Hand-over note after the visit to the spraying contractors' co-operative.

They spray rice terraces, orchards and small plots that a tractor can't reach, and want a battery-powered spraying drone with six rotors and a 10 litre tank. We plan 3,000 a year.

**Work**
- 10.5 minutes in the air carrying the full 10 litres.
- Each rotor able to pull 118 N for up to 10 seconds, for gusts. The structure must carry that.
- A treated strip at least 3 m wide from 2 m above the crop, and a full tank emptied within one flight.
- Take-off mass 30 kg at most. Some members fly under a 25 kg rule, and must still lift 6 litres there.

**Size**
- At most 2.3 m across with propellers spread, and 650 mm high.
- One person stows it on a 1 m by 1 m floor in a van, without tools.

**What it must fit**
- Two of the packs they own: 22.2 V, 16 Ah, 64 x 195 x 88 mm, 2 kg each, with QS8-S plugs (110 A steady, 300 A for 10 s). They change packs after every flight, without tools.
- The tank's outlet takes their stock G1/4 male fittings.
- They fill from cans and rinse by hand, so the filler must be at least 80 mm clear.

**Surroundings**
- Outdoors, -20 to 50 °C, with dust, rain, spray mist and rinsing water.
- It must sense obstacles ahead and behind, and its height over the crop. The pilot must tell tail from nose at a distance.

**Shop**
We have our own assembly hall and machine shop. Around us are the usual suppliers: sheet metal, foundries, plastics and rubber moulders, forging, welding, extrusion, composites, electronics, coating, printing and cutting firms.

# The design

**What hovering asks for**

I start with energy, because the packs are given. Two hold 2 x 22.2 V x 16 Ah = 710 Wh. My mass budget is 16.5 kg ready to fill, so 26.5 kg with a full tank, or 43 N per rotor. A 610 mm propeller sweeps 0.292 m², and the ideal power is 43.3^1.5 / √(2 x 1.225 x 0.292) = 337 W. At 58 % overall efficiency, six rotors draw about 3.5 kW. Over 10.5 minutes that is 610 Wh, or 86 % of the packs. A 508 mm propeller needs a fifth more, about 730 Wh, and fails. I take 24 x 8 inch.

With rotor axes 703.5 mm from the centre, neighbours are also 703.5 mm apart. That leaves 93.5 mm between discs and a span of 2,017 mm.

I wire the packs in series for 44.4 V. In parallel, each rotor's leads would peak at 96 A instead of 48 A, beyond the 60 A connectors that fit in the hub. In series the main plugs see 6 x 48 = 288 A at the peak, inside their 300 A.

**Where the weight goes**

The tank hangs between four splayed legs, with the batteries in a bay in its top and the hub above them. The payload's centre lies 40 mm ahead of the rotors' centre, so a full tank shifts the balance by only 10 x 40 / 26.5 = 15 mm. Packs slide out rearward after two straps and two plugs. The filler stands ahead of the hub, between the front arms, with a 94 mm clear bore.

For the hub I weigh two flat plates with arm clamps against one moulded body. Plates would still need a box around the electronics to keep mist out. I choose a ribbed hub in PA6-GF30, closed by a painted ABS canopy and an underside cover, both on foam seals. Slides along two axes can't form sockets that point six ways, so these are milled after moulding, 0.3 mm over the arm's 36 mm. Each arm is bedded for 95 mm.

**Arms that fold under load**

At 118 N the arm sees 118 x 0.5365 = 63 N m at the hub's face. The inner arm is a drawn 6063-T6 profile, 36 mm across flats with a 1.6 mm wall and thicker pads for threads. Its section modulus is about 2,200 mm³, which gives 29 MPa. The outer arm is a bought 30 x 27 mm carbon tube.

The fold sits at radius 333 mm. An upright pin, folding sideways through 90°, leaves the rotor axes 498 mm out, and the pods overrun a 1 m square. Turned further in they would fit, but lift would then prise at an upright pin and its lugs. I put the pin level, 22 mm below the arm's axis, and fold downward. Lift now presses the halves together: 118 N x 0.3705 m = 44 N m, over about 32 mm from pin to abutment, is 1.4 kN on 137 mm² of nylon, or 10 MPa.

Fork and spigot each carry half a cone and half a coarse thread. A hand-turned collar draws over both, takes up play, and stops the arm dropping on the ground. It leaves its thread within four turns and slides outward along the arm. Rubber washers drag on a falling arm, and a heel stops it once it hangs plumb. The blades fold back along the arm first. Stowed, the aircraft is about 860 mm across.

These pieces are moulded in PA6-GF30, since 18,000 forks a year repay a tool. The collar's thread is too deep to strip off a core, so it is chased on a lathe.

**Pods**

The speed controllers could sit in the hub, but that box is closed and would hold their heat. Under each motor, a finned die-cast cover loses their heat into the downwash, and the only wires across the fold are two for power and a signal lead. The inner arm holds slack for the 25 mm that folding draws. A380 halves clamp the tube, and a cast peg in the tube's hole sets the rotor upright.

The motor is a bought 62 x 18 mm stator with magnets, driving directly. It is rated at 1.5 N m and gives 3 N m at peak; I estimate 1.2 N m for a loaded hover. The stator is bonded to a turned aluminium carrier with two 6900 bearings. Vents in the bell draw air up past the coils. I estimate a 42 K rise in a loaded hover, still to be tested.

The blades are moulded in PA6-GF30. At 6,200 rpm I estimate 2.2 kN of pull at the root. Across the eye about 85 mm² remains, so 26 MPa.

**Liquid, and the ground**

The tank is rotationally moulded in HDPE with a 3 mm wall and holds 12 litres to the brim. Blow moulding is quicker, but the wall would thin through in the battery bay. The outlet's narrow thread can't leave that mould, so the neck is moulded apart and spin-welded on. Four M6 bolts clamp steel spacers rather than plastic, and their holes allow 1 mm for shrinkage.

A bought diaphragm pump is rated at 5 L/min and 3.5 bar. With its outlet straight down, the delivery hose would loop to about 35 mm above the ground, where tall stubble can reach it. An elbow turns the outlet sideways and keeps the hose about 80 mm up. Four 110-015 nozzles pass about 0.6 L/min each at 3 bar, which empties 10 litres in roughly four minutes. They hang from the side and front arms on rubber mounts that give when a rod strikes something. The rods lean 4° inboard and so clear the skids when the arms fold.

Legs and skids are 20 x 1.5 mm aluminium tube in moulded fittings. Spring pins hold each leg in its seat and each tank bracket on its leg.

**Wiring**

Each rotor has its own 60 A fuse and none is common, so a short in one branch should not cut the other five. Pulling either main plug cuts every drive. That isolates the aircraft on the ground, but in the air the loss of one pack stops all six rotors, since the packs are in series. A bypass diode across each pack must let the other land the aircraft, on motors and speed controllers made to hover and steer at 18 V, a used pack's 6 x 3.2 V less about 1 V in the diode. Diodes and plugs have to be tested at about 78 x 44.4 / 18 = 192 A, and isolating will take both plugs. The 192 A is above the plugs' steady 110 A, so the time they bear it limits the height to land from; if it is too short, the co-operative must be asked for larger plugs. Radars look ahead, astern and down. The two tail pods have red lenses and the other four clear ones.

**Building and mending it**

The main harness is soldered on the bench, and its sockets pass through the cover's holes. Board, cover and leg seats go into the hub first, then arms, motors and pods, then legs and skids. The complete tank slides in from the front. Nozzles, hoses, flight controller and canopy follow, then batteries, and propellers last. To remove the tank, one takes out the packs and undoes four bolts, two connectors and the hoses.

**Against the brief**

- Flight time: missed in heat. The calculation leaves 14 %, but hot air and extra mass eat into it: at 50 °C, 28.3 kg needs 95 x 1.06 = 101 % of the packs. The larger propellers below bring that to about 89 %, to be tested. Cold isn't in this sum: at -20 °C the packs give less, so they must go in warm, and their capacity has to be measured there. I estimate that they add 1.1 kg: 0.5 in motors, 0.3 in arms and 0.3 in blades.
- 118 N per rotor: missed in thrust. The stresses worked out above are low in the arm and at the fold's abutment, but the hub and the moulded fold as a whole still want a load test. The blade root's 26 MPa is only an average: the notch at the eye, fatigue and damp nylon at 50 °C have to be worked out, and the root thickened if they demand it, before a spin test. The thrust itself falls short, because 48 A at 58 % efficiency gives about 103 N; 118 N needs 71 %. Propellers of about 730 mm, on axes 780 mm out, must make it up: at 58 % six take 295 A, and the span is 2,290 mm. They cost heavier motors of more torque and a fold about 60 mm further out, so that the hanging arms clear the ground, and the thrust is to be tested within the plugs' 300 A. At 44.4 V the motor's unloaded speed is only 6,660 rpm, so the peak also needs fresh packs.
- 3 m strip: to be tested. The outer tips are 1.36 m apart and the 110° fans cover the rest, but rotor wash decides how evenly.
- Emptying within a flight: met on the ratings of pump and nozzles, about four minutes of the 10.5.
- 30 kg: to be weighed; 26.5 kg on budget. A piece-by-piece estimate gives 18.3 kg ready to fill, so 28.3 kg full. That would use about 95 % of the packs in 10.5 minutes, which makes mass the first thing to attack. The larger propellers make it 29.4 kg.
- 6 litres under 25 kg: missed on the heavier estimate. With the larger propellers it leaves 25 - 18.3 - 1.1 = 5.6 litres, so at least 0.4 kg must be saved elsewhere; the budget would leave 7.4. A full tank is not possible there.
- Spread and height: met, 2,017 mm, or 2,290 mm with the larger propellers, of the 2,300 mm allowed, and 582 mm of 650 mm to the top of the satellite antenna.
- Stowing: by hand, about 860 mm, or 980 mm with the fold moved out. To be checked with the heavier motors, which may stand at most 10 mm taller. With the packs out, one person then has 18.3 + 1.1 - 4 = 15.4 kg to lift into the van, which is to be tried.
- Packs: met for size and tool-free change. At the motors' rated torque the plugs carry 108 A for the rotors and 1.4 A for the pump, which leaves no real margin under their 110 A, so the new motors' steady current limit must keep the total below it; a loaded hover takes about 78 A on budget, or 87 A at 28.3 kg.
- G1/4 outlet and 80 mm filler: met, the former with a G1/4 thread in the outlet's cap, the latter with 94 mm.
- Weather and temperature: to be tested.
- Sensing and telling the tail: fitted; ranges to be tested.

Two more weak spots remain. The current limits that protect plugs and motors depend on firmware still to be written, which must be proven before the first flight. There is no stop button: the radio disarms and the plugs isolate. The flight controller must therefore be set to stop the rotors as well if the link drops on the ground, so that nobody reaches under them; this is still to be done.

**Short of thrust, and one pack from a fall**

The model that follows has neither the larger propellers, with their motors, arms and fold, nor the 0.4 kg saved elsewhere, nor the bypass diodes. One new motor has to be worked out for both thrust and landing: on a single pack the present one turns at most 150 x 18 = 2,700 rpm, and its propeller needs about 3,900 in a loaded hover. All three changes hold up the release.

design.py (build123d, millimetres) builds the pieces and their assembly, and ends with product, the parts list, where each made piece names the folder of its shop programs. Its other words: bodies: what moves as one, the first standing still; joins: how the copies of a body hold; joints: a tree, each at 0 in the pose drawn; stops: copies that meet at the end of a range; cables: drawn only; order: each copy with the way it comes from, and how far; show: about six seconds of the product at work; slings: cloth or cord fast to two bodies; carries: the load of its use; yearly: how many are made in a year; spec: the ratings, loads, sizes and flows of such a product; drives: what moves each axis; tools: tool points with their payload; balances: it walks, flies, swims or balances. Part 1 of 4:

FILE: design.py
"""Ten litre spraying hexacopter. The nose and the filler point to +y, the tail with lamp and radar to -y."""
import functools
import math

from build123d import *


# ---- Layout
ARM_Z, FOLD_R, ROTOR_R = 475, 333, 703.5
ARM_ANGLES = range(0, 360, 60)
ROTOR_NUMBERS = (6, 1, 2, 3, 4, 5)  # odd rotors turn anticlockwise, seen from above
PROP_ANGLES = (-24, 102, 40, 81, -43, 15)
SPRAY_ARMS, TAIL_ARMS, SIDE_ARMS = (0, 1, 2, 3), (4, 5), (0, 3)
DRAFT, RIB_DRAFT, CAST_DRAFT, STRETCH = 1, 0.6, 3, 0.025  # soft sleeves are made so much under size
CLEAR_3, LOOSE_3, CLEAR_4, PILOT_2, PILOT_3, HEAD_3, SUNK_HEAD_3, LEAD_IN, G_QUARTER = 3.4, 4.4, 4.5, 1.7, 2.5, 5.5, 6.72, 0.5, (13.16, 1.337)
MAIN_D, POWER_D, PHASE_D, LEAD_D, SIGNAL_D, COAX_D, GRIP = 6.3, 3.5, 2.5, 3, 2, 1.2, 0.88  # a grommet's hole is GRIP times its cable
SEAL_T, FOAM_T, SEAL_GAP, SEAL_W, SEAL_TAB, POST_D = 2, 2.5, 1.6, 6, 15, 8  # solid and foam seals are squeezed to SEAL_GAP

# ---- Hub, about the crossing of the arms
HUB_R = 167
HUB_QUARTER = [(HUB_R, 31), (135, 57), (110.35, 129.13), (56.65, 160.13), (16, HUB_R)]  # the second socket face is the first, turned 60 degrees
HUB_TOP, HUB_KNEE, HUB_BOTTOM, HUB_CHAMFER, HUB_WALL, RIB = 31, -28, -46, 10, 3, 1.8
DECK_TOP, DECK_UNDER, BAY_FLOOR, PAD_Z = -17.6, -20.6, 6, -30
CHANNEL_HALF, BULKHEADS = 18.2, (84, 113, 130, 146)  # each socket is cut into its deck and both its walls, which bed the arm all along
ARM_SCREW_R, ARM_SCREW_Z, CANOPY_SCREW_R, COLUMN_D, COLUMN_BORE = BULKHEADS[:2], 22, BULKHEADS[3], 10, 6.6
WELL_R, WELL_WALL, WELL_OPENING, WIRE_PORT, PORT_POWER_Z = 69, 3.5, 46, 24, 6.5
VENT_W, VENT_PITCH, END_VENT_W, END_VENT_PITCH = 4.4, 6.6, 6.6, 9
BOARD_SCREW_R, BOARD_D, BOARD_T, BOARD_TOP, BOARD_HOLE, MOTOR_PLUG_R = 56, 124, 1.6, -28, 3.2, 34
PLATE_SCREWS, PLATE_SIZE, PLATE_SLOTS = (104, 60), (124, 100, 2), (62, 78)
COVER_SCREWS, COVER_T, COVER_GAP, DRAIN_D, COVER_DRAIN_Y = (123, 71), 2.4, 1.85, 2.5, 70
COVER_Z = HUB_BOTTOM - COVER_GAP
GROMMETS, MAIN_HOLE, SIGNAL_HOLE = [(-18, -46), (18, -46)], 30, 18  # a main socket passes its hole, so the harness goes in ready made
BOARD_EYE, PAD_PITCH, PAD_HOLE, ACCESSORY_R, ACCESSORY_ANGLES = 16, 14, 5, 40, (30, 150)
FLOOR_LEADS = {"pump": (0, -4, LEAD_D), "speed": (-4, -1, SIGNAL_D), "meter": (-3, 3, SIGNAL_D), "radar": (4, -1, LEAD_D), "antenna": (1, 4, LEAD_D)}
TANK_PLUG, SIGNAL_PLUG = (36, 18, 12), (6, 5, 3)
STATUS_WINDOW = [(-11, HUB_TOP), (-8, 9, 2), (8, 9, 2), (11, HUB_TOP)]
AERIAL_ALONG, AERIAL_Z, AERIAL_HOLE, AERIAL_KNEE, AERIAL_LENGTH, AERIAL_DROOP = 0.45, 5, 6.5, 32, 85, 46
SMA, SMA_NUT = (6.35, 0.706), 2  # 1/4-36

# ---- Canopy, from its rim. A tier: half its outline, then the crown's height, place along y, and radii across and along
CANOPY_WALL, CANOPY_SEAT, CANOPY_WELL, TIER_SLOPE = 2.2, 9.4, 26, 24
SKIRT_CROWN = (22, 0, 1000, 1000)
TIERS = [([(80, -130), (107, -54), (127, -35), (127, 44), (60, 60)], (45, 0, 560, 280)),
         ([(66, -22), (129, 14), (129, 52), (104, 124), (53, 153)], (49.5, 15, 520, 260)),
         ([(42, -162), (72, -70), (80, 20), (68, 95), (43, 162)], (55.2, 15, 480, 400))]

# ---- Inner arm and fold; x runs along the arm from the pivot
ARM_AF, ARM_CORNER, ARM_WALL, ARM_PAD, ARM_PAD_W = 36, 12, 1.6, 3.2, 8  # the profile is drawn after extrusion, to 0.1 across its flats
ARM_PLAY, SOCKET_LEAD = 0.3, 0.8
ARM_START, ARM_END, ARM_DRAIN_R = 72, FOLD_R - 11, 258
CAP_D, CAP_L, CAP_WALL, CAP_FLUTES = 56, 16, 2.6, 40
SLEEVE_AF, SLEEVE_START, FORK_SCREW_X, FORK_SCREW_SEAT, PLUG_X, PLUG_HOLE = 41.4, -68, (-56, -25), 21.5, -40.5, 8
BAND_START, BAND_END, BAND_TOP, CLIP_SCREW_Y = -8, 7.5, 27, 11
PIVOT_DROP, LUG_IN, LUG_OUT, KNUCKLE_R, BUSH_D, PIVOT_HOLE, FOLD_ANGLE = 22, 20, 26, 6.5, 8, 5.1, 90
DRAG_BORE, DRAG_T, DRAG_GAP = 8, 2, 1.6  # a rubber washer at each end of the knuckle brakes a falling arm with 2 N m in all
LUG = [(BAND_START, BAND_TOP), (BAND_START, -3, 3), (-20, -15, 4), (-20, -31, 4), (BAND_END, -31, 7), (BAND_END, BAND_TOP)]
LUG_POCKETS = {24.6: [[(-17.5, -28.5), (-10, -28.5), (-10, -22.5), (-17.5, -22.5)], [(-17.5, -20.5), (-7, -20.5), (-7, -19), (-16, -14.8), (-17.5, -16)],
                      [(-14.3, -13), (-6, -17), (-4.5, -15.5), (-8.5, -7)], [(-5.8, 2.5), (-2.25, 2.5), (-2.25, 24.6), (-5.8, 24.6)],
                      [(2.25, 2.5), (5.3, 2.5), (5.3, 24.6), (2.25, 24.6)]],
               4: [[(-6.3, -5), (-2, -14.8), (0, -14.8), (0, -3), (-5, -3)], [(2, -15), (5, -15), (5, -3), (2, -3)]]}  # by depth
JAW_BACK, SPIGOT_FACE, SPIGOT_R, SPIGOT_END, TONGUE_END, TONGUE_FILLET, ABUTMENT_T = 7.5, 0.6, 17, 62, 50, 2, 4
LOCK_ROOT, LOCK_DEPTH, LOCK_PITCH, LOCK_START, LOCK_TURNS, LOCK_TRAVEL = 20.7, 1.6, 5, 14, 3, 45
LOCK_CREST, LOCK_FLANK, LOCK_PLAY, LOCK_BACKLASH, LOCK_RELIEF = 1.7, 15, 0.2, 0.4, 30
CONE_START, CONE_SEAT, CONE_TIP, TAKE_UP = 38, 41, 19.2, 5  # the collar is tight on the cone with TAKE_UP still to go, which is 1.25 of diameter
COLLAR_R, COLLAR_START, COLLAR_GRIP, COLLAR_END, COLLAR_FLUTES, COLLAR_MOUTH = 26, BAND_END + TAKE_UP, 42, 64, 28, 2.2
TUBE_D, TUBE_BORE, TUBE_START, TUBE_SHORT = 30, 27, 4, 39
TUBE_SCREW_X, TUBE_SCREW_SEAT, TUBE_PIN_D, PEG_X, PEG_D = 56, 17.2, 4.2, -66, 4
BUNG_FLANGE, BUNG_L, BUNG_SQUEEZE, BUNG_POWER_Z, BUNG_SIGNAL = 3, 8, 0.7, 3, (-3, -3)
TUBE_END = -TUBE_SHORT - BUNG_FLANGE
TUBE_LENGTH = ROTOR_R + TUBE_END - FOLD_R - TUBE_START

# ---- Pod, about the crossing of rotor and arm
POD_R, POD_WALL, POD_TOP, POD_FLOOR, FIN_Z, FIN_PITCH = 36.5, 2.5, 13, -9.5, -19, 5.5
NOSE_X, CLAMP_START, CLAMP_R, CABLE_WAY, EAR_H = 49, -88, 17.6, 17, 6
NOSE = [(16, -31), (NOSE_X, -17, 3), (NOSE_X, 17, 3), (16, 31)]
TAIL = [(-22, 28), (-56, 20), (-56, -20), (-22, -28)]
CLAMP_SCREWS = [(x, y) for x in (-81, -52) for y in (-20.5, 20.5)]
NOSE_SCREWS, ESC_SCREWS = [(36, -16), (36, 16)], [(0, -28), (0, 28)]
NOZZLE_X, NOZZLE_CANT = -7, 4  # the drop rods lean inboard, and so pass inside the skids as the arms fold
NOZZLE_SCREWS = [(NOZZLE_X + x, 0) for x in (-14.2, 14.2)]  # the pod's standard nozzle face: two M3, 28.4 apart
NOSE_SEAT, NOSE_UNDER, ESC_Z, ESC_R, ESC_TAB = -10, -14, -6.5, 32, (43, 20)
THERMAL_PAD, SUPPLY_PADS, PHASE_PADS, SIGNAL_PAD = (24, 40, 1.5), [(-26.5, 4.5), (-26.5, -4.5)], [(-17, y) for y in (-13, 0, 13)], (-24, -14)
LENS = [(-14, 0), (-12.5, -11, 2), (12.5, -11, 2), (14, 0)]
PHASE_X, PHASE_PITCH, PHASE_SLOT = -27, 5, (6.4, 18, 2.6)
BEARING_BORE, BEARING_D, BEARING_W, BEARING_Z = 10, 22, 6, (11, 36)  # 6900
# Each bearing has one tight ring: the lower is pressed into the carrier and takes the thrust, the upper is pressed on the shaft and floats on a wave washer
TIGHT_SEAT, SLIP_SEAT, TIGHT_JOURNAL, SLIP_JOURNAL = BEARING_D - 0.01, BEARING_D + 0.016, BEARING_BORE + 0.005, BEARING_BORE - 0.008  # M6, G6, k5, g5
WAVE_GAP, WAVE_FREE, WAVE_T, SHAFT_WASHER_T = 1, 1.3, 0.25, 1.6
CARRIER_PILOT, CARRIER_FLANGE, CARRIER_TOP, CARRIER_SCREW_R = 26, 44, 17.5, 18
STATOR_D, STATOR_BORE, STATOR_Z, STATOR_H, SLOTS, SLOT_GAP, AIR_GAP = 62, 27, 21.5, 18, 24, (9, 1.6), 0.4
BELL_D, RING_BORE, RING_Z, RING_TOP, BELL_Z, BELL_TOP = 70, 67, 15.5, 44, 42, 52
FAN_WAYS, FAN_WAY_W, FAN_WAY_H, FAN_START = 12, 8, 4, 24
SHAFT_SEAT, SHAFT_HEAD, SHAFT_THREAD, SHAFT_SHORT, PRESS = 13, 16, 8.5, 0.3, 0.04

# ---- Propeller 24 x 8 inch. A row: distance from the pivot, leading edge, chord, thickness, thickness at nose and tail, pitch angle, lift
BLADE_PIVOT, PROP_SCREW_R, PROP_HUB_D, PROP_HUB_T, PROP_BAR, TOP_PLATE_T = 26, 12.5, 34, 7, 17, 2.5
ROOT_W, ROOT_T, ROOT_L, SHIM_T, BLADE_HOLE, BLADE_EYE = 24, 8, 7, 0.5, 5.2, 12.1
ROOT_POCKET, ROOT_WEB = [(-1, -5.6, 1), (4, -7.4, 4), (12, -7.4, 3), (12, 7.4, 3), (4, 7.4, 4), (-1, 5.6, 1)], 3.4  # cores the root beyond the eye
BLADE_ROWS = [(13, 11.8, 23.6, 6.1, (5.6, 5.4), 0, 0), (21, 10, 21, 5.9, (4.4, 3.8), 2, 0), (30, 10.4, 24, 5.5, (2.4, 1.6), 11, 0.3),
              (42, 14, 37, 4.7, (1.5, 0.95), 19, 1), (58, 17, 49, 4.4, (1.3, 0.9), 20, 1.5), (78, 18, 52, 4.2, (1.3, 0.9), 17.5, 1.8),
              (110, 17.5, 48, 3.8, (1.2, 0.85), 13.5, 2), (150, 16, 41, 3.2, (1, 0.85), 10.5, 2.4), (190, 14, 34, 2.7, (0.9, 0.85), 8.6, 2.8),
              (230, 11, 27, 2.2, (0.9, 0.85), 7.3, 3.2), (260, 7, 20, 1.8, (0.9, 0.85), 6.5, 3.6), (279, 2, 12, 1.3, (0.9, 0.85), 6, 3.8)]
BLADE_ROUND, BLADE_CAMBER = 0.25, 0.035  # an edge bulges by BLADE_ROUND times its thickness
BLADE_Z = BELL_TOP + PROP_HUB_T + SHIM_T + ROOT_T / 2
TOP_PLATE_Z = BLADE_Z + ROOT_T / 2 + SHIM_T

# ---- Nozzles, below the arm's axis; hoses and mast
MOUNT_T, MOUNT_END, ROD_D, ROD_WALL, ROD_TOP, ROD_END, ROD_PORT_Z, ROD_PORT = 4, -68, 14, 1, -40, -188, -92, 10.5
VALVE_Z, TIP_Z, TIP_END, VALVE_ANGLES, NOZZLE_GIVE = -205, -228, -254, (70, 0, 0, 0), 10
PIP_Z, PIP_D, LIMITER_D, LIMITER_FLANGE = -58, 5, 4.5, 0.5
NOZZLE_EAR, NOZZLE_EAR_HALF = (-12, 0, ROD_END + 7), 5
HOSE_D, SUCTION_D, DROP_D, CLIP_W, CLIP_WALL = 8, 12, 6, 6, 1.8
TUBE_CLIP_R, ROOT_CLIP_R, TUBE_EYE, ROOT_EYE, LEG_EYE, LEG_CLIP_Z = 494, (201, 230, 230, 215), 23, 28, 21, 330
MAST_R, MAST_Y, MAST_FOOT, MAST_TOP, MAST_CLAMP_W, DISH_D, DISH_T, PUCK_D = 218, 29, -8, 90, 14, 50, 2.4, 62

# ---- Landing gear; z runs up the leg and x outward
SKID_X, SKID_L, FOAM_D, FOAM_START, LEG_Y, SPLAY, LEG_D, LEG_WALL = 260, 476, 36, 83, 63, 19, 20, 1.5
SOCKET_R, EAR_X, EAR_D, EAR_HEAD, EAR_THREAD, SLIT = 13, 16, 8, 4.2, 8.4, 1.2
SEAT_L, SEAT_STOP, SEAT_T, SEAT_EARS, SEAT_FLANGE = 54, 10, 4, (-48, -33), (-33, 11, 22)
SEAT_SCREWS = [(x, y) for x in (-27, 4) for y in (-17, 17)]
TEE_HALF, TEE_TOP, TEE_STOP, TEE_EAR, TEE_SCREW_Y, TEE_RIB = 19, 48, 18.5, 41, 14, 14.5
BRACKET_Z, BRACKET_HALF, BRACKET_EARS, BRACKET_FOOT = 260, 17, (-9, 9), 4.4
HOLDER_Z, HOLDER_HALF, HOLDER_REACH, HOLDER_TURN, HOLDER_EAR = 380, 7, 26, 22, -45.5
PIN_D, SEAT_PIN_Z = 3, -30  # spring pins set each leg in its seat, and the tank's bracket on it
QS8, QS8_PITCH, QS8_Z, XT60, XT30, XT60_PITCH = (26, 13, 22), 13, -10, (8.2, 16, 24), (10.4, 5.4, 16), 7.2

# ---- Tank, about the middle of its belt
TANK_Z, TANK_WALL, TANK_ROUND, TANK_FILLET, TANK_TOP, TANK_DECK, TANK_REAR, TANK_BELLY, TANK_SUMP = 225, 3, 8, 3, 80, 54, -152, -77, -104
FILLER_Y, FILLER_R, FILLER_TOP, OUTLET_Y, OUTLET_R, OUTLET_END, PROW_R = 237, 50, 118, 108, 19, -126, 67
TANK_SIDE = [(TANK_REAR, 47), (TANK_REAR, -30), (-118, TANK_BELLY), (12, TANK_BELLY), (76, TANK_SUMP), (140, TANK_SUMP),
             (320, 58), (320, TANK_TOP), (-70, TANK_TOP)]
FLANK = [(143, 0, 0), (143, 100, 0), (130, 0, TANK_TOP)]
KEEL = [(143, 0, -12), (58, 0, -86), (143, 100, -12)]
CORNERS = [[(84, TANK_REAR, 0), (143, -98, 0), (76, TANK_REAR, 50)], [(143, 135, 0), (80, 200, 0), (130, 160, TANK_TOP)]]
LEDGE, LEDGE_TOP, LEDGE_UNDER, TANK_BOLT_X = [(120, -104), (168, -78), (168, 84), (120, 135)], 13, -12, 152
BAY_HALF, BAY_FRONT, BAY_SLOPE = 91, 152, 30
DENT, NOTCH = [(-2, 90), (18, 33), (58, 33), (78, 90)], [(-2, 90), (14, 64), (62, 64), (78, 90)]
TUNNEL_HALF, TUNNEL_ROOF = 20, [(-160, -36), (-80, -79)]
NECK_PITCH, NECK_DEPTH, NECK_TURNS, NECK_PLAY, GASKET_T, GASKET_GAP = 6, 1.8, 2, 0.5, FOAM_T, SEAL_GAP
LID_WALL, LID_SKIRT, LID_GROOVE, LID_RELIEF, NECK_FLANGE = 2.6, 19, 3.2, (-6.4, 1), (26, 2.2)
SPACER_D, SPACER_FLANGE, TANK_FLOAT = 8, (14, 1.6), 1  # the tank's shrinkage may move each bolt hole by TANK_FLOAT
INSERT_D, INSERT_L, INSERT_FLANGE, INSERT_COLLAR = 6.5, 8.5, 1.5, 9
SPARE_INSERTS, PROW_INSERT_X, PROW_ROWS = [(117.5, -54), (117.5, 104), (50, 181)], 38, (48, 114, 166)  # on the top; up the slope under the prow
TRAY_T, TRAY_HALF, TRAY_REAR, TRAY_FRONT, TRAY_TAB = 2, 86, -88, 146, -140
LOOSE_4, LATCH_SLOT = 5.6, (12, 5)  # holes over the inserts take up the scatter of the tank's shrinkage
TRAY_SCREWS, LATCH = [(-50, 134), (50, 134)], (0, -120)
BATTERY, BATTERY_Y, STRAP_Y, STRAP_W = (64, 195, 88), -5, (-48, 48), 25
BATTERY_PAD = (126, 172, 1.5)
TRAY_Z = TANK_Z + TANK_DECK + INSERT_FLANGE
BATTERY_REAR, BATTERY_FLOOR = BATTERY_Y - BATTERY[1] / 2, TRAY_Z + TRAY_T + BATTERY_PAD[2]
PUMP_Y, PUMP_DROP, PUMP_R, PUMP_SCREWS, PUMP_PORT_X, PUMP_FOOT = -35, 27.5, 24, (74, 62), 40, 3
PUMP_OUT = (18, 0, -PUMP_DROP - PUMP_R - 7)  # the end of the outlet's elbow, which keeps the hose up out of the stubble
GUARD_W, GUARD_T, GUARD_FRONT, GUARD_REAR, GUARD_DROP = 94, 2, 39, -50, 28
METER_X, METER_Y, METER_SCREWS, METER_OUT, METER_PORT = -116, -38, 54, 24, 34
RADAR_Z, RADAR, RADAR_SCREWS, RADAR_PLATE_T, BEZEL_H = 10, (58, 62, 24), (72, 42), 2, 22
BEZEL_QUARTER = [(42, 33, 3), (35, 41, 3), (26, 41, 2), (21, 35.5, 2)]
# A second obstacle radar looks ahead from under the prow, and a height radar down
NOSE_PLATE_W, NOSE_PLATE_Y, NOSE_PLATE_Z, NOSE_PLATE_FOOT, NOSE_RADAR_Z = 92, 202, -146, 56, -99
HEIGHT_RADAR, HEIGHT_SCREWS = (46, 46, 18), (30, 30)
BAND_H, BAND_LUG, BAND_SLOT, TETHER_T, TETHER_W, VENT_D, VENT_STEM = 11, 62, (28, 4.4, 2.1), 1.5, 14, 32, 12

ADD, CUT, KEEP = Mode.ADD, Mode.SUBTRACT, Mode.INTERSECT
UP, DOWN = (0, 0, 1), (0, 0, -1)
LEVEL = Rot(0, SPLAY, 0)  # the level frame, seen from a leg
CANTED = Pos(NOZZLE_X, 0, FIN_Z) * Rot(0, NOZZLE_CANT, 0) * Pos(0, 0, -FIN_Z)  # a drop rod's frame, seen from its pod


# ---- Sketches and tools that the pieces share
def slope(length, angle=DRAFT):
    return length * math.tan(math.radians(angle))


def polar(r, angle):
    return r * math.cos(math.radians(angle)), r * math.sin(math.radians(angle))


def grid(size):
    return [(sx * size[0] / 2, sy * size[1] / 2) for sx in (-1, 1) for sy in (-1, 1)]


def both_sides(half):
    return half + [(-p[0], *p[1:]) for p in half[::-1]]


def all_round(quarter):
    return both_sides([(p[0], -p[1], *p[2:]) for p in quarter[::-1]] + quarter)


def corners(points):
    """Each corner of an outline, anticlockwise: place, radius, and the ways to its neighbours."""
    if sum(a[0] * b[1] - b[0] * a[1] for a, b in zip(points, points[1:] + points[:1])) < 0:
        points = points[::-1]
    for before, here, after in zip(points[-1:] + points[:-1], points, points[1:] + points[:1]):
        at = Vector(*here[:2])
        yield at, sum(here[2:]), (Vector(*before[:2]) - at).normalized(), (Vector(*after[:2]) - at).normalized()


def inset(points, by):
    moved = []
    for at, r, back, on in corners(points):
        left, right = Vector(back.Y, -back.X), Vector(-on.Y, on.X)
        to = at + (left + right) * (by / (1 + left.dot(right)))
        moved.append((to.X, to.Y, r and max(r - math.copysign(1, on.cross(back).Z) * by, 0.3)))
    return moved


def sides(points):
    runs = []
    for at, r, back, on in corners(points):
        half = math.radians(back.get_angle(on)) / 2
        runs.append([at + back * (r / math.tan(half)), at + (back + on).normalized() * (r / math.sin(half) - r), at + on * (r / math.tan(half))] if r else [at])
    edges = []
    for run, following in zip(runs, runs[1:] + runs[:1]):
        edges += [Edge.make_three_point_arc(*run)] if len(run) == 3 else []
        edges += [Edge.make_line(run[-1], following[0])] if (run[-1] - following[0]).length > 1e-6 else []
    return edges


def outline(points, plane=Plane.XY):
    """A sketch through corners (u, v) or (u, v, radius)."""
    return plane.location * Face(Wire(sides(points)))


def oblong(x0, x1, y0, y1, r=0):
    return [(x0, y0, r), (x1, y0, r), (x1, y1, r), (x0, y1, r)]


def centred(width, height, r=0):
    return oblong(-width / 2, width / 2, -height / 2, height / 2, r)


def hexagon(apothem, r=0):
    return [(*polar(apothem / math.cos(math.pi / 6), a + 30), r) for a in range(0, 360, 60)]


def stack(points, levels, plane=Plane.XY):
    """A ruled body through an outline at several levels (height, inset)."""
    def wall(a, b):
        if a.geom_type == GeomType.LINE:
            return Face(Wire.make_polygon([a @ 0, a @ 1, b @ 1, b @ 0]))
        if (b.arc_center - a.arc_center).cross(Vector(UP)).length > 1e-6:
            return Face.make_surface_from_curves(a, b)
        return Face.revolve(Edge.make_line(a @ 0, b @ 0), math.degrees(a.length / a.radius), Axis(a.arc_center, (a @ 0 - a.arc_center).cross(a % 0)))

    rims = [[edge.move(Pos(0, 0, h)) for edge in sides(inset(points, by))] for h, by in levels]
    walls = [wall(a, b) for low, high in zip(rims, rims[1:]) for a, b in zip(low, high)]
    return Solid(Shell([Face(Wire(rims[0])), *walls, Face(Wire(rims[-1]))])).move(plane.location)


def drafted(points, wide, narrow, angle=DRAFT, plane=Plane.XY):
    return stack(points, [(wide, 0), (narrow, slope(abs(narrow - wide), angle))], plane)


def parted(points, low, high, angle=DRAFT, plane=Plane.XZ):
    """A body drafted both ways from the parting plane."""
    return stack(points, [(low, slope(-low, angle)), (0, 0), (high, slope(high, angle))], plane)


def rod(d, start, end, d_end=None):
    way = Vector(end) - Vector(start)
    plane = Plane(start, z_dir=way)
    return Solid.make_cone(d / 2, d_end / 2, way.length, plane) if d_end else Solid.make_cylinder(d / 2, way.length, plane)


def boss(d, at, root, tip, angle=DRAFT):
    """An upright boss or cored hole that is d across at its tip."""
    return rod(d + 2 * slope(abs(tip - root), angle), (*at, root), (*at, tip), d)


def seat(at, way=UP):
    return Plane(at, z_dir=way).location


def drilled(d, at, way, depth, lead=0):
    """A hole with the drill's point; depth is that of the full diameter."""
    mouth = [(d / 2 + lead, 0), (d / 2, lead)] if lead else [(d / 2, 0)]
    return seat(at, way) * Solid.revolve(outline([(0, 0), *mouth, (d / 2, depth), (0, depth + 0.3 * d)], Plane.XZ), 360, Axis.Z)


def tapped(d, pitch, at, way, depth):
    return [rod(d, at, Vector(at) + Vector(way) * depth), drilled(d - pitch, at, way, depth + 2 * pitch)]


def helical(section, root, pitch, start, first, angle):
    """A stretch of a right-hand helix about z, which passes height start at 0 degrees."""
    path = Wire([Edge.make_helix(pitch, pitch * angle / 360, root)])
    return Pos(0, 0, start + pitch * first / 360) * Rot(0, 0, first) * Solid.sweep(outline(section, Plane.XZ), path, is_frenet=True)


def trapezoid(crest, foot, width):
    """The section of a thread that is so wide at its crest."""
    flank = slope(crest - foot, LOCK_FLANK)
    return [(foot, -width / 2 - flank), (crest + 0.01, -width / 2), (crest - 0.01, width / 2), (foot, width / 2 + flank)]


def ridge(root, depth, *helix):
    """A stretch of a trapezoid thread."""
    return helical(trapezoid(root + depth, root - 0.4, LOCK_CREST), root, *helix)


def up_leg(z):
    return (z - FOAM_D / 2) / math.cos(math.radians(SPLAY))


def leg_x(z):
    return SKID_X - slope(z - FOAM_D / 2, SPLAY)


def arm_section(grow=0):
    return centred(ARM_AF + 2 * grow, ARM_AF + 2 * grow, ARM_CORNER + grow)


def ring(d, bore, height):
    with BuildPart() as part:
        with BuildSketch():
            Circle(d / 2)
            Circle(bore / 2, mode=CUT)
        extrude(amount=height)
    return part.part


def turned(profile):
    with BuildPart() as part:
        revolve(outline(profile, Plane.XZ), Axis.Z)
    return part.part


# ---- Hub and canopy
HUB_PLAN = all_round([(*p, 7) for p in HUB_QUARTER])
RIM_INSET = slope(HUB_TOP - HUB_KNEE, RIB_DRAFT)
HUB_RIM = inset(HUB_PLAN, RIM_INSET)
PAD_SCREWS = [(sx * (leg_x(ARM_Z + PAD_Z) + x), sy * LEG_Y + y) for sx in (-1, 1) for sy in (-1, 1) for x, y in SEAT_SCREWS]
BOARD_SCREWS = [polar(BOARD_SCREW_R, a) for a in range(0, 360, 90)]
ACCESSORY_PLUGS = [polar(ACCESSORY_R, a) for a in ACCESSORY_ANGLES]


def aerial_seat(side):
    """On the outside of a rear flank: z points out, x down."""
    a, b = (Vector(side * x, -y, AERIAL_Z) for x, y in HUB_QUARTER[1:3])
    out = (b - a).cross(Vector(0, 0, -side)).normalized()
    return Plane(a + (b - a) * AERIAL_ALONG - out * slope(AERIAL_Z - HUB_KNEE, RIB_DRAFT), x_dir=DOWN, z_dir=out)


def hub_cells():
    """The pockets between the ribs of one quarter, from above and from below."""
    def cells(region, ribs, mouth, floor):
        pieces = region.cut(*(outline(rib) for rib in ribs)) if ribs else region
        shapes = [[(v.X, v.Y) for v in (e @ 0 for e in f.outer_wire().order_edges())] for f in pieces.faces() if f.area > 30]
        return [drafted(shape, mouth, floor, RIB_DRAFT) for shape in shapes]

    def between_arms(wall, toward, stout=0.4):
        channels = [Rot(0, 0, a) * outline(centred(500, 2 * (CHANNEL_HALF + RIB + stout))) for a in ARM_ANGLES[:3]]
        rest = outline(inset(all_round(HUB_QUARTER), wall)).cut(outline(hexagon(WELL_R + WELL_WALL)), *channels)
        return max(rest.faces(), key=lambda f: f.center().normalized().dot(Vector(*polar(1, toward))))

    def channel(end, mouth, floor):
        walls = (WELL_R + WELL_WALL - RIB / 2, *BULKHEADS, end + RIB / 2)
        return [drafted(oblong(a + RIB / 2, b - RIB / 2, s * RIB / 2, s * CHANNEL_HALF), mouth, floor, RIB_DRAFT)
                for a, b in zip(walls, walls[1:]) for s in (-1, 1)]

    top, bottom, inside, edge = HUB_TOP + 1, HUB_BOTTOM - 1, HUB_WALL + RIM_INSET, HUB_CHAMFER + 2.2
    arm = channel(HUB_R - inside, top, DECK_TOP) + channel(HUB_R - edge, bottom, DECK_UNDER)
    arm += [Pos(0, (k - 2.5) * VENT_PITCH) * drafted(oblong(HUB_R - HUB_CHAMFER + 0.5, HUB_R - HUB_WALL, -VENT_W / 2, VENT_W / 2),
                                                     bottom, DECK_UNDER, RIB_DRAFT) for k in range(6)]
    flank = cells(between_arms(inside, 30), [oblong(0, 200, y - 1, y + 1) for y in (LEG_Y, 97)] + [oblong(100, 102, 0, 97)], top, PAD_Z + HUB_WALL)
    flank += cells(between_arms(-10, 30), [], bottom, PAD_Z)
    end = cells(between_arms(inside, 90), [], top, BAY_FLOOR)
    end += cells(between_arms(inside + 1, 90, 0.9), [inset(all_round(HUB_QUARTER), HUB_CHAMFER - 0.2)], BAY_FLOOR + 1, DECK_TOP)
    end += cells(between_arms(edge, 90), [centred(RIB, 400)] + [oblong(-99, 99, y, y + RIB) for y in (105, 130)], bottom, BAY_FLOOR - HUB_WALL)
    for x in (k * END_VENT_PITCH for k in range(6)):
        face = HUB_R - max(abs(x) + END_VENT_W / 2 - HUB_QUARTER[4][0], 0) / 6
        end.append(Pos(x, face) * drafted(oblong(-END_VENT_W / 2, END_VENT_W / 2, 1.2 - HUB_CHAMFER, -HUB_WALL), bottom, DECK_UNDER, RIB_DRAFT))
    end.append(drafted([(50.7, 152), (60.6, 148.3), (63.1, 152.8), (55.6, 157.2), (50.7, 158)], bottom, DECK_UNDER, RIB_DRAFT))
    return [Rot(0, 0, a) * cell for a in ARM_ANGLES[:2] for cell in arm] + flank + end


def make_hub(finished=True):
    def quarter(places):
        return [at for at in places if min(at) > -1]

    columns, posts = ([polar(r, a) for a in ARM_ANGLES[:2] for r in radii] for radii in (ARM_SCREW_R, [CANOPY_SCREW_R]))
    plate, cover, board, pads = map(quarter, (grid(PLATE_SCREWS), grid(COVER_SCREWS), BOARD_SCREWS, PAD_SCREWS))
    with BuildPart() as part:
        add(stack(HUB_PLAN, [(HUB_BOTTOM, HUB_CHAMFER), (HUB_KNEE, 0), (HUB_TOP, RIM_INSET)]))
        Box(200, 200, 200, align=(Align.MIN, Align.MIN, Align.CENTER), mode=KEEP)
        # The well, with a ledge that carries the board, the cover and the controller plate
        add([drafted(hexagon(WELL_R), HUB_TOP + 1, DECK_TOP, RIB_DRAFT), drafted(hexagon(WELL_R), HUB_BOTTOM - 1, DECK_UNDER, RIB_DRAFT),
             drafted(hexagon(WELL_OPENING), DECK_TOP + 1, DECK_UNDER - 1), *hub_cells()], mode=CUT)
        add([boss(COLUMN_D, at, root, tip, RIB_DRAFT) for at in columns + posts for root, tip in ((DECK_TOP, HUB_TOP), (DECK_UNDER, HUB_BOTTOM))]
            + [boss(POST_D, at, HUB_TOP, HUB_TOP + SEAL_GAP) for at in posts] + [boss(8, at, DECK_TOP, HUB_TOP, RIB_DRAFT) for at in plate] + [boss(7, at, DECK_UNDER, BOARD_TOP) for at in board]
            + [boss(7, at, DECK_UNDER, COVER_Z, RIB_DRAFT) for at in cover] + [boss(7, at, PAD_Z + 1, PAD_Z + 12) for at in pads])
        pilots = [(plate, HUB_TOP, -9.5), (cover, COVER_Z, 9.5), (board, BOARD_TOP, 7.2), (pads, PAD_Z, 10)]
        add([boss(COLUMN_BORE, at, mouth, floor, RIB_DRAFT) for at in columns for mouth, floor in ((HUB_TOP, ARM_SCREW_Z), (HUB_BOTTOM, -ARM_SCREW_Z))]
            + [boss(CLEAR_3 - 0.3, at, s * ARM_SCREW_Z, s * 1.5, RIB_DRAFT) for at in columns for s in (-1, 1)]
            + [boss(5, at, HUB_BOTTOM, HUB_TOP - 11, RIB_DRAFT) for at in posts] + [rod(4, (*at, HUB_TOP + SEAL_GAP), (*at, HUB_TOP - 7)) for at in posts]
            + [boss(4, at, DECK_UNDER, HUB_TOP - 12, RIB_DRAFT) for at in plate] + [boss(3, at, DECK_TOP, COVER_Z + 12) for at in cover]
            + [rod(PILOT_3, (*at, z), (*at, z + depth)) for places, z, depth in pilots for at in places], mode=CUT)
        if finished:
            # The sockets are milled, since slides draw along x and y only
            socket = arm_socket(HUB_R, ARM_START)
            port = rod(WIRE_PORT, (WELL_R - 3, 0, 0), (ARM_START + 1, 0, 0))
            add([Rot(0, 0, a) * tool for a in ARM_ANGLES[:2] for tool in (socket, port)], mode=CUT)
        mirror(about=Plane.XZ)
        add([stack(STATUS_WINDOW, [(HUB_R - 6, 0), (HUB_R + 2, 0)], Plane.XZ)]
            + [aerial_seat(1).location * rod(AERIAL_HOLE, (0, 0, -5), (0, 0, 1))] * finished, mode=CUT)
        mirror(about=Plane.YZ)
    return part.part


def crown(height, y, across, along, wall):
    """All that lies under a surface with one radius across the canopy and another along it."""
    reach, r = HUB_R + 20, across - wall
    top = along - wall
    edge = top - r + math.sqrt(r * r - reach * reach)
    arc = Edge.make_three_point_arc((-reach, 0, edge), (0, 0, top), (reach, 0, edge))
    section = Face(Wire([arc, *Wire.make_polygon([(reach, 0, edge), (reach, 0, top - 120), (-reach, 0, top - 120), (-reach, 0, edge)], close=False).edges()]))
    return Pos(0, y, height - along) * Rot(-40, 0, 0) * Solid.revolve(section, 80, Axis.X)


@functools.cache
def canopy_body(wall):
    with BuildPart() as part:
        add(stack(inset(HUB_RIM, wall), [(-wall, slope(-wall, 8)), (23, slope(23, 8))]))
        add(crown(*SKIRT_CROWN, wall), mode=KEEP)
        if not wall:
            fillet([e for e in part.edges() if e.bounding_box().min.Z > 1], CANOPY_WALL)
        for half, top in TIERS:
            plan = inset(both_sides(half), wall / math.cos(math.radians(TIER_SLOPE)))
            tier = (drafted(plan, 4, 57, TIER_SLOPE) & crown(*top, wall)).solid()
            add(tier if wall else tier.fillet(CANOPY_WALL, [e for e in tier.edges() if e.bounding_box().max.Z > 5]))
    return part.part


def make_canopy():
    posts = [polar(CANOPY_SCREW_R, a) for a in ARM_ANGLES]
    with BuildPart() as part:
        add(canopy_body(0))
        add(canopy_body(CANOPY_WALL), mode=CUT)
        add([boss(10, at, CANOPY_WELL, 0, 1.5) & canopy_body(CANOPY_WALL / 2) for at in posts])
        add([boss(7.2, at, CANOPY_WELL, CANOPY_SEAT, 1.5) for at in posts] + [boss(LOOSE_3, at, -1, CANOPY_SEAT + 1, RIB_DRAFT) for at in posts], mode=CUT)
    return part.part


def make_canopy_seal():
    """Self-adhesive. Its tabs drop over the hub's posts and place it on the rim"""
    with BuildPart() as part:
        with BuildSketch():
            add(outline(HUB_RIM))
            add(outline(inset(HUB_RIM, SEAL_W)), mode=CUT)
            with PolarLocations(0, len(ARM_ANGLES)):
                add(outline(oblong(CANOPY_SCREW_R - SEAL_TAB / 2, HUB_R - 1, -SEAL_TAB / 2, SEAL_TAB / 2, 4)))
            with PolarLocations(CANOPY_SCREW_R, len(ARM_ANGLES)):
                Circle(POST_D / 2, mode=CUT)
        extrude(amount=FOAM_T)
    return part.part


COVER_PLAN = hexagon(WELL_R + WELL_WALL, 6)


def make_cover_seal():
    with BuildPart() as part:
        extrude(outline(COVER_PLAN), FOAM_T)
        extrude(outline(inset(COVER_PLAN, WELL_WALL)), FOAM_T, mode=CUT)
    return part.part


def lens(window, wall):
    """A pane that fills a notch in a wall, with a flange behind the wall; z points out."""
    top = window[0][1]
    with BuildPart() as part:
        extrude(outline(inset(window, 0.05)), wall)
        extrude(outline(inset(window, -1)), -1.2)
        split(bisect_by=Plane((0, top - 0.05, 0), z_dir=(0, -1, 0)))
    return part.part


def make_status_lens():
    return lens(STATUS_WINDOW, HUB_WALL)


def make_underside_cover():
    with BuildPart() as part:
        add(drafted(COVER_PLAN, 0, -COVER_T))
        add([Rot(0, 0, a) * drafted(oblong(WELL_R - 2.3, WELL_R - 0.3, -24, 24), 0, COVER_GAP + 2.5, 3) for a in ARM_ANGLES])
        for places, d in ((grid(COVER_SCREWS), CLEAR_3), (GROMMETS, MAIN_HOLE), ([(0, 0)], SIGNAL_HOLE), ([(0, -COVER_DRAIN_Y), (0, COVER_DRAIN_Y)], DRAIN_D)):
            with Locations(*places):
                Hole(d / 2)
    return part.part


def make_controller_plate():
    with BuildPart() as part:
        with BuildSketch():
            RectangleRounded(*PLATE_SIZE[:2], 14)
            with Locations(*grid(PLATE_SCREWS)):
                Circle(CLEAR_3 / 2, mode=CUT)
            with Locations(*grid(PLATE_SLOTS)):
                SlotOverall(28, 12, mode=CUT)
        extrude(amount=PLATE_SIZE[2])
    return part.part


def battery_pads(grommet):
    """Plus and minus of one battery on the distribution board; the two inner pads are linked."""
    x, y = grommet
    return [(x + s * PAD_PITCH / 2, y) for s in (-1, 1)]


def make_distribution_board():
    with BuildPart() as part:
        with BuildSketch():
            Circle(BOARD_D / 2)
            Circle(BOARD_EYE / 2, mode=CUT)
            with Locations(*BOARD_SCREWS):
                Circle(BOARD_HOLE / 2, mode=CUT)
            with Locations(*battery_pads(GROMMETS[0]), *battery_pads(GROMMETS[1])):
                Circle(PAD_HOLE / 2, mode=CUT)
            with PolarLocations(MOTOR_PLUG_R, len(ARM_ANGLES)), GridLocations(0, XT60_PITCH, 1, 2):
                Circle(2.25, mode=CUT)
            with Locations(*ACCESSORY_PLUGS), GridLocations(5, 0, 2, 1):
                Circle(0.9, mode=CUT)
        extrude(amount=BOARD_T)
    return part.part


# ---- Arms
def arm_hollow():
    """The inside of the extrusion: a pad behind each flat takes the threads."""
    flat, pad, c = ARM_AF / 2 - ARM_WALL, ARM_AF / 2 - ARM_PAD, ARM_AF / 2 - ARM_CORNER
    side = [(flat, -c + 0.5, 0), (pad, -ARM_PAD_W / 2, 0), (pad, ARM_PAD_W / 2, 0), (flat, c - 0.5, 0), (flat, flat, ARM_CORNER - ARM_WALL)]
    return [(*tuple(Vector(u, v).rotate(Axis.Z, a))[:2], r) for a in range(0, 360, 90) for u, v, r in side]


FLATS = [(0, 1, 0), UP, (0, -1, 0), DOWN]
ARM_TAPS = [(r, way) for r in ARM_SCREW_R for way in (UP, DOWN)] + [(FOLD_R + x, way) for x in FORK_SCREW_X for way in FLATS]


def on_flat(x, way, out):
    return Vector(x, 0, 0) + Vector(way) * out


def make_inner_arm():
    with BuildPart() as part:
        extrude(outline(arm_section(), Plane.YZ), ARM_END - ARM_START)
        extrude(outline(arm_hollow(), Plane.YZ), ARM_END - ARM_START, mode=CUT)
        add([rod(3, on_flat(r - ARM_START, way, 10), on_flat(r - ARM_START, way, 20)) for r, way in ARM_TAPS], mode=CUT)
        with Locations(seat((FOLD_R + PLUG_X - ARM_START, 0, 0), (0, 1, 0))):
            Hole(PLUG_HOLE / 2)
        # What comes in at the fold runs out here
        add(rod(DRAIN_D, *(on_flat(ARM_DRAIN_R - ARM_START, DOWN, out) for out in (10, 20))), mode=CUT)
    return part.part


def make_root_cap():
    r = CAP_D / 2
    with BuildPart() as part:
        revolve(outline([(r - CAP_WALL, 0), (r, 0), (r - 0.4, CAP_L, 2.5), (0, CAP_L), (0, CAP_L - CAP_WALL), (r - CAP_WALL - 0.4, CAP_L - CAP_WALL, 1)],
                        Plane.XZ), Axis.Z)
        extrude(outline(arm_section(-STRETCH * ARM_AF / 2)), CAP_L, mode=CUT)
        with PolarLocations(r, CAP_FLUTES, 180 / CAP_FLUTES):
            add(drafted([(-1.3, 0), (1, -1.9), (1, 1.9)], CAP_L + 1, 2), mode=CUT)
    return part.part


def spigot_r(x):
    return SPIGOT_R + slope(x, RIB_DRAFT)


def on_cone(x):
    return LOCK_ROOT - (LOCK_ROOT - CONE_TIP) * (x - CONE_START) / (TONGUE_END - CONE_START), x


def lock_half(foot, first, root=LOCK_ROOT):
    """Half of the lock's cone and thread: the upper from 0 degrees, the lower from 180."""
    middle = on_cone((CONE_START + TONGUE_END) / 2)[::-1]
    profile = [(foot[0][0], 0), *foot, (CONE_START, root), middle, (TONGUE_END, CONE_TIP), (TONGUE_END + 0.6, 16), (TONGUE_END + 0.6, 0)]
    body = Rot(first, 0, 0) * Solid.revolve(outline(profile), 180, Axis.X)
    return body.fuse(*(Plane.YZ.location * ridge(root, LOCK_ROOT + LOCK_DEPTH - root, LOCK_PITCH, LOCK_START, first + 360 * k + 8, 164)
                       for k in range(LOCK_TURNS)))


def behind_spigot():
    return parted(oblong(-5, SPIGOT_FACE, -30, 30), -25, 25, -RIB_DRAFT)


def fork_mouth(end=TONGUE_END + 30):
    """The room in which the spigot swings, with the cable way behind it. Above the arm's axis the spigot butts on the fork, and so takes the lift."""
    jaw = stack(both_sides([(LUG_IN + 1, -40), (LUG_IN + 1, -31.5), (LUG_IN, -29), (LUG_IN, 0)]), [(-JAW_BACK, 0), (end, -slope(end + JAW_BACK, RIB_DRAFT))], Plane.YZ)
    bed = rod(2 * spigot_r(0) + 0.04, (0, 0, 0), (end, 0, 0), 2 * spigot_r(end) + 0.04) - behind_spigot()
    return jaw.fuse(bed, rod(TUBE_BORE, (ARM_END - FOLD_R - 0.5, 0, 0), (2, 0, 0), TUBE_BORE + 0.6))


def pivot_cores(d):
    return [rod(d, (0, 0, -PIVOT_DROP), (0, s * 30, -PIVOT_DROP), d + 2 * slope(30, RIB_DRAFT)) for s in (-1, 1)]


def fork_core():
    """The arm's socket, and the hollow behind the abutment."""
    floor = ARM_END - FOLD_R - 0.2
    hollow = rod(2 * SPIGOT_R, (floor - 1, 0, 0), (SPIGOT_FACE - ABUTMENT_T, 0, 0), 2 * SPIGOT_R - 0.4) & drafted(oblong(-20, 20, 2.6, 20), floor - 2, 0, DRAFT, Plane.YZ)
    return drafted(arm_section(-0.1), SLEEVE_START - 1, floor, RIB_DRAFT, Plane.YZ).fuse(hollow)


def arm_socket(mouth, floor):
    """The milled seat of an inner arm, with its lead-in."""
    return stack(arm_section(ARM_PLAY / 2), [(mouth, -SOCKET_LEAD), (mouth + math.copysign(SOCKET_LEAD, floor - mouth), 0), (floor, 0)], Plane.YZ)


def make_fold_fork(finished=True):
    half, corner = SLEEVE_AF / 2, ARM_CORNER + (SLEEVE_AF - ARM_AF) / 2
    sleeve = [(half, -half, corner), (half, half, corner), (0, half + 0.3), (-half, half, corner), (-half, -half, corner), (0, -half - 0.3)]
    foot = [(BAND_START + 0.6, LOCK_ROOT - 4), (BAND_START + 1.4, LOCK_ROOT), (BAND_END - 1.5, LOCK_ROOT), (BAND_END - 1.5, LOCK_ROOT + TONGUE_FILLET),
            (BAND_END - 0.5, LOCK_ROOT + TONGUE_FILLET), (BAND_END - 0.5, LOCK_ROOT, TONGUE_FILLET)]
    with BuildPart() as part:
        add(parted(LUG, -LUG_OUT, LUG_OUT, RIB_DRAFT))
        extrude(outline(both_sides([(LUG_OUT + 1, -40), (LUG_OUT + 1, -3), (23, 2), (21.5, 15, 8), (15, BAND_TOP + 1)]), Plane.YZ), 30, both=True, mode=KEEP)
        add([drafted(shape, s * (LUG_OUT + 0.5), s * (LUG_OUT - depth), RIB_DRAFT, Plane.XZ)
             for depth, shapes in LUG_POCKETS.items() for shape in shapes for s in (-1, 1)], mode=CUT)
        extrude(outline(sleeve, Plane.YZ.offset(SLEEVE_START)), BAND_START + 1 - SLEEVE_START)
        add([parted(oblong(-JAW_BACK - 2.6, -3, -21.5, -6.6), -LUG_IN - 2, LUG_IN + 2, RIB_DRAFT), lock_half(foot, 0)])
        add([rod(8, on_flat(x, way, half - 1), on_flat(x, way, FORK_SCREW_SEAT), 5.9) for x in FORK_SCREW_X for way in FLATS])
        add([fork_mouth(), fork_core(), *pivot_cores(BUSH_D - 1.4)], mode=CUT)
        for x, d in [(x, CLEAR_3) for x in FORK_SCREW_X] + [(PLUG_X, PLUG_HOLE)]:
            add(rod(d, (x, -30, 0), (x, 30, 0)), mode=CUT)
        if finished:
            # The socket is milled to take its draft away
            add(arm_socket(SLEEVE_START, ARM_END - FOLD_R), mode=CUT)
            add([rod(CLEAR_3, (x, 0, -25), (x, 0, 25)) for x in FORK_SCREW_X], mode=CUT)
            add([drilled(PILOT_2, (0, s * CLIP_SCREW_Y, BAND_TOP), DOWN, 7.5) for s in (-1, 1)], mode=CUT)
            add(rod(BUSH_D, (0, -30, -PIVOT_DROP), (0, 30, -PIVOT_DROP)), mode=CUT)
    return part.part


def spigot_core():
    return rod(TUBE_D - 1.6, (-1, 0, 0), (SPIGOT_END + 1, 0, 0), TUBE_D - 0.2)


def countersunk(at, way, depth):
    """The hole for an M3 ISO 10642 screw whose head's top lies at a place."""
    head = SUNK_HEAD_3 / 2
    return seat(at, way) * Solid.revolve(outline([(0, 1), (head + 1, 1), (CLEAR_3 / 2, CLEAR_3 / 2 - head), (CLEAR_3 / 2, -depth), (0, -depth)], Plane.XZ), 360, Axis.Z)

def make_fold_spigot(finished=True):
    # The heel under the knuckle meets the back of the fork's jaw when the arm hangs plumb
    knuckle = [(-KNUCKLE_R, KNUCKLE_R, 6), (-KNUCKLE_R, -KNUCKLE_R, 6), (1, -KNUCKLE_R), (3.5, -JAW_BACK), (BAND_END, -JAW_BACK, 0.6), (BAND_END, KNUCKLE_R)]
    half, end = LUG_IN - DRAG_GAP, spigot_r(SPIGOT_END - 2)
    with BuildPart() as part:
        add(lock_half([(4, LOCK_ROOT - 5), (4.8, LOCK_ROOT - 1.2)], 180, LOCK_ROOT - 1))
        extrude(outline([(-30, -1), (0, 0.4), (30, -1), (30, 30), (-30, 30)], Plane.YZ), SPIGOT_END, mode=CUT)
        revolve(outline([(0, 0), (0, -SPIGOT_R), (SPIGOT_END - 2, -end), (SPIGOT_END, slope(2, 30) - end), (SPIGOT_END, 0)], Plane.XZ), Axis.X)
        add(behind_spigot(), mode=CUT)
        add([Pos(0, 0, -PIVOT_DROP) * parted(knuckle, -half, half, RIB_DRAFT), parted(oblong(1.5, 6.5, -18, -7), -15, 15),
             rod(DRAG_BORE * (1 + STRETCH), (0, 0.15 - LUG_IN, -PIVOT_DROP), (0, LUG_IN - 0.15, -PIVOT_DROP))])
        add([spigot_core(), *pivot_cores(PIVOT_HOLE - 0.8), *(Pos(4.4, 0, z) * pin for z in (3.4, -4.2) for pin in pivot_cores(1.8))], mode=CUT)
        if finished:
            add([drilled(TUBE_D + 0.2, (SPIGOT_END, 0, 0), (-1, 0, 0), SPIGOT_END - TUBE_START, LEAD_IN),
                 rod(PIVOT_HOLE, (0, -30, -PIVOT_DROP), (0, 30, -PIVOT_DROP))], mode=CUT)
            add([countersunk((TUBE_SCREW_X, s * TUBE_SCREW_SEAT, 0), (0, s, 0), 4) for s in (-1, 1)], mode=CUT)
    return part.part


COLLAR_BORE, COLLAR_GROOVE = LOCK_ROOT + LOCK_PLAY, LOCK_ROOT + LOCK_DEPTH + LOCK_PLAY
COLLAR_ENTRY = [(COLLAR_BORE + COLLAR_MOUTH, COLLAR_START), (COLLAR_BORE, COLLAR_START + slope(COLLAR_MOUTH, 60))]
COLLAR_THREAD = LOCK_START + LOCK_BACKLASH / 2  # the middle of the groove, whose inner flank bears on the ridges
GROOVE_TIP = LOCK_CREST + LOCK_BACKLASH - 2 * slope(LOCK_PLAY, LOCK_FLANK)


def make_lock_collar(finished=True):
    neck = spigot_r(SPIGOT_END) + 0.2
    profile = [(COLLAR_R, COLLAR_START), (COLLAR_R - 0.6, COLLAR_GRIP), (COLLAR_R - 1.7, COLLAR_GRIP + 1), (COLLAR_R - 3, TONGUE_END + 5, 10), (neck + 2.2, COLLAR_END),
               (neck, COLLAR_END), (neck + 0.15, TONGUE_END + TAKE_UP + 2), on_cone(TONGUE_END + TAKE_UP + 1), on_cone(CONE_SEAT),
               (LOCK_ROOT, COLLAR_ENTRY[1][1]), (LOCK_ROOT + COLLAR_MOUTH, COLLAR_START)]
    with BuildPart() as part:
        revolve(outline(profile, Plane.XZ), Axis.Z)
        with PolarLocations(COLLAR_R, COLLAR_FLUTES, 180 / COLLAR_FLUTES):
            add(drafted([(-1.4, -1), (1, -1.9), (1, 1.9), (-1.4, 1)], COLLAR_GRIP + 1, COLLAR_START + 2), mode=CUT)
        if finished:
            # The thread is too deep to strip off a core: it is bored and chased on the lathe
            revolve(outline([(0, COLLAR_START), *COLLAR_ENTRY, (COLLAR_BORE, LOCK_RELIEF), (COLLAR_GROOVE + 0.05, LOCK_RELIEF), (COLLAR_GROOVE + 0.05, CONE_SEAT),
                             (0, CONE_SEAT)], Plane.XZ), Axis.Z, mode=CUT)
            groove = trapezoid(COLLAR_GROOVE, LOCK_ROOT, GROOVE_TIP)
            for k in range(-2, 2 * LOCK_TURNS + 1):
                add(helical(groove, LOCK_ROOT, LOCK_PITCH, COLLAR_THREAD, 180 * k + 5, 180), mode=CUT)
    return part.part


def make_arm_tube():
    """x runs from the fold's pivot. The holes are drilled in one jig, and set the rotor's axis square to the pivot."""
    peg = ROTOR_R - FOLD_R + PEG_X
    with BuildPart() as part:
        add(seat((TUBE_START, 0, 0), (1, 0, 0)) * ring(TUBE_D, TUBE_BORE, TUBE_LENGTH))
        add([rod(TUBE_PIN_D, (TUBE_SCREW_X, -TUBE_D, 0), (TUBE_SCREW_X, TUBE_D, 0)), rod(PEG_D + 0.1, (peg, 0, 0), (peg, 0, TUBE_D))], mode=CUT)
    return part.part


BUSH_L = LUG_OUT - LUG_IN - 0.2
BUSH_OUTSIDE = [(BUSH_D / 2 + PRESS - 0.4, BUSH_L), (BUSH_D / 2 + PRESS, BUSH_L - 0.4), (BUSH_D / 2 + PRESS, 0)]


def make_pivot_bush():
    """Knurled outside."""
    return turned([*BUSH_OUTSIDE, (PIVOT_HOLE / 2, 0), (PIVOT_HOLE / 2, BUSH_L)])


def hose_clip(section, across, eye):
    """A band that is stretched over a tube, with an eye for the hose toward -y."""
    with BuildPart() as part:
        with BuildSketch():
            add(outline(inset(section, -CLIP_WALL)))
            with Locations((0, -eye)):
                Circle(HOSE_D / 2 + 0.5 + CLIP_WALL)
                Rectangle(2 * CLIP_WALL, eye, align=(Align.CENTER, Align.MIN))
            add(outline(inset(section, STRETCH * across / 2)), mode=CUT)
            with Locations((0, -eye)):
                Circle(HOSE_D / 2 + 0.5, mode=CUT)
        extrude(amount=CLIP_W / 2, both=True)
    return part.part


def make_tube_clip():
    return hose_clip(centred(TUBE_D, TUBE_D, TUBE_D / 2), TUBE_D, TUBE_EYE)


def make_root_clip():
    return hose_clip(arm_section(), ARM_AF, ROOT_EYE)


def make_leg_clip():
    return hose_clip(centred(LEG_D, LEG_D, LEG_D / 2), LEG_D, LEG_EYE)


MAST_EAR = -ARM_AF / 2 - 6


def make_mast_clamp(finished=True):
    """z runs along the arm, y up."""
    half = MAST_CLAMP_W / 2
    with BuildPart() as part:
        add([parted(shape, -half, half, DRAFT, Plane.XY) for shape in (arm_section(2.6), oblong(MAST_EAR - 4, -ARM_AF / 2, -EAR_HEAD, EAR_HEAD, 1))])
        add([rod(ROD_D + 5, (MAST_Y, MAST_FOOT - 3, 0), (MAST_Y, 18, 0)), parted(oblong(16, MAST_Y - 4, MAST_FOOT, 12), -2, 2, DRAFT, Plane.XY)])
        add([parted(shape, -half - 1, half + 1, -RIB_DRAFT, Plane.XY) for shape in (arm_section(), oblong(-40, 0, -SLIT / 2, SLIT / 2))], mode=CUT)
        add(mast_core(), mode=CUT)
        if finished:
            add([drilled(ROD_D + 0.1, (MAST_Y, 18, 0), (0, -1, 0), 18 - MAST_FOOT), rod(CLEAR_3, (MAST_EAR, -10, 0), (MAST_EAR, 10, 0))], mode=CUT)
    return part.part


def mast_core():
    return rod(ROD_D - 2, (MAST_Y, MAST_FOOT - 3, 0), (MAST_Y, 19, 0), ROD_D - 0.6)


def make_mast():
    return ring(ROD_D, ROD_D - 2 * ROD_WALL, MAST_TOP - MAST_FOOT)


def make_mast_dish():
    r = ROD_D / 2
    return turned([(3, 0), (r + 0.03, 0), (r + 0.14, -10), (r + 2, -10), (r + 2.3, 0, 1.5), (DISH_D / 2, 0), (DISH_D / 2 - 0.1, DISH_T), (3, DISH_T)])


# ---- Pods
def pod_half(side, depth, nose, floor):
    """What the housing (side 1) and the cover (side -1) share: drum, nose, tail and half of the tube clamp."""
    inner = POD_R - POD_WALL
    sleeve = [(CLAMP_START, 0), (CLAMP_START + 1.5, CLAMP_R), (-POD_R - 0.5, CLAMP_R), (-POD_R + 1, 0)]
    with BuildPart() as part:
        revolve(outline([(0, 0), (POD_R, 0), (POD_R - slope(depth, 2), side * depth, 1.5), (0, side * depth)], Plane.XZ), Axis.Z)
        add([stack(NOSE, [(side * h, by) for h, by in nose]), drafted(TAIL, 0, side * (EAR_H - 2), CAST_DRAFT)])
        revolve(outline([(x, side * r) for x, r in sleeve]), Axis.X, 180)
        add([drafted(oblong(x - 4.4, x + 4.4, y / 2, y * 1.21, 4.2), 0, side * EAR_H, CAST_DRAFT) for x, y in CLAMP_SCREWS])
        revolve(outline([(0, 0), (inner, 0), (inner - slope(depth, CAST_DRAFT), side * (depth - POD_WALL), 1), (0, side * (depth - POD_WALL))], Plane.XZ),
                Axis.Z, mode=CUT)
        add(drafted(inset(NOSE, POD_WALL), 0, side * floor, CAST_DRAFT), mode=CUT)
    return part.part


def tube_bed():
    """The tube's seat, and the cable way behind it."""
    bed = [(CLAMP_START - 1, 0), (CLAMP_START - 1, TUBE_D / 2), (-TUBE_SHORT, TUBE_D / 2), (-TUBE_SHORT + 0.6, CABLE_WAY / 2), (-30, CABLE_WAY / 2), (-30, 0)]
    return Solid.revolve(outline(bed, Plane.XZ), 360, Axis.X)


CARRIER_SCREWS = [polar(CARRIER_SCREW_R, a + 45) for a in range(0, 360, 90)]
PROP_SCREWS = [polar(PROP_SCREW_R, a + 45) for a in range(0, 360, 90)]
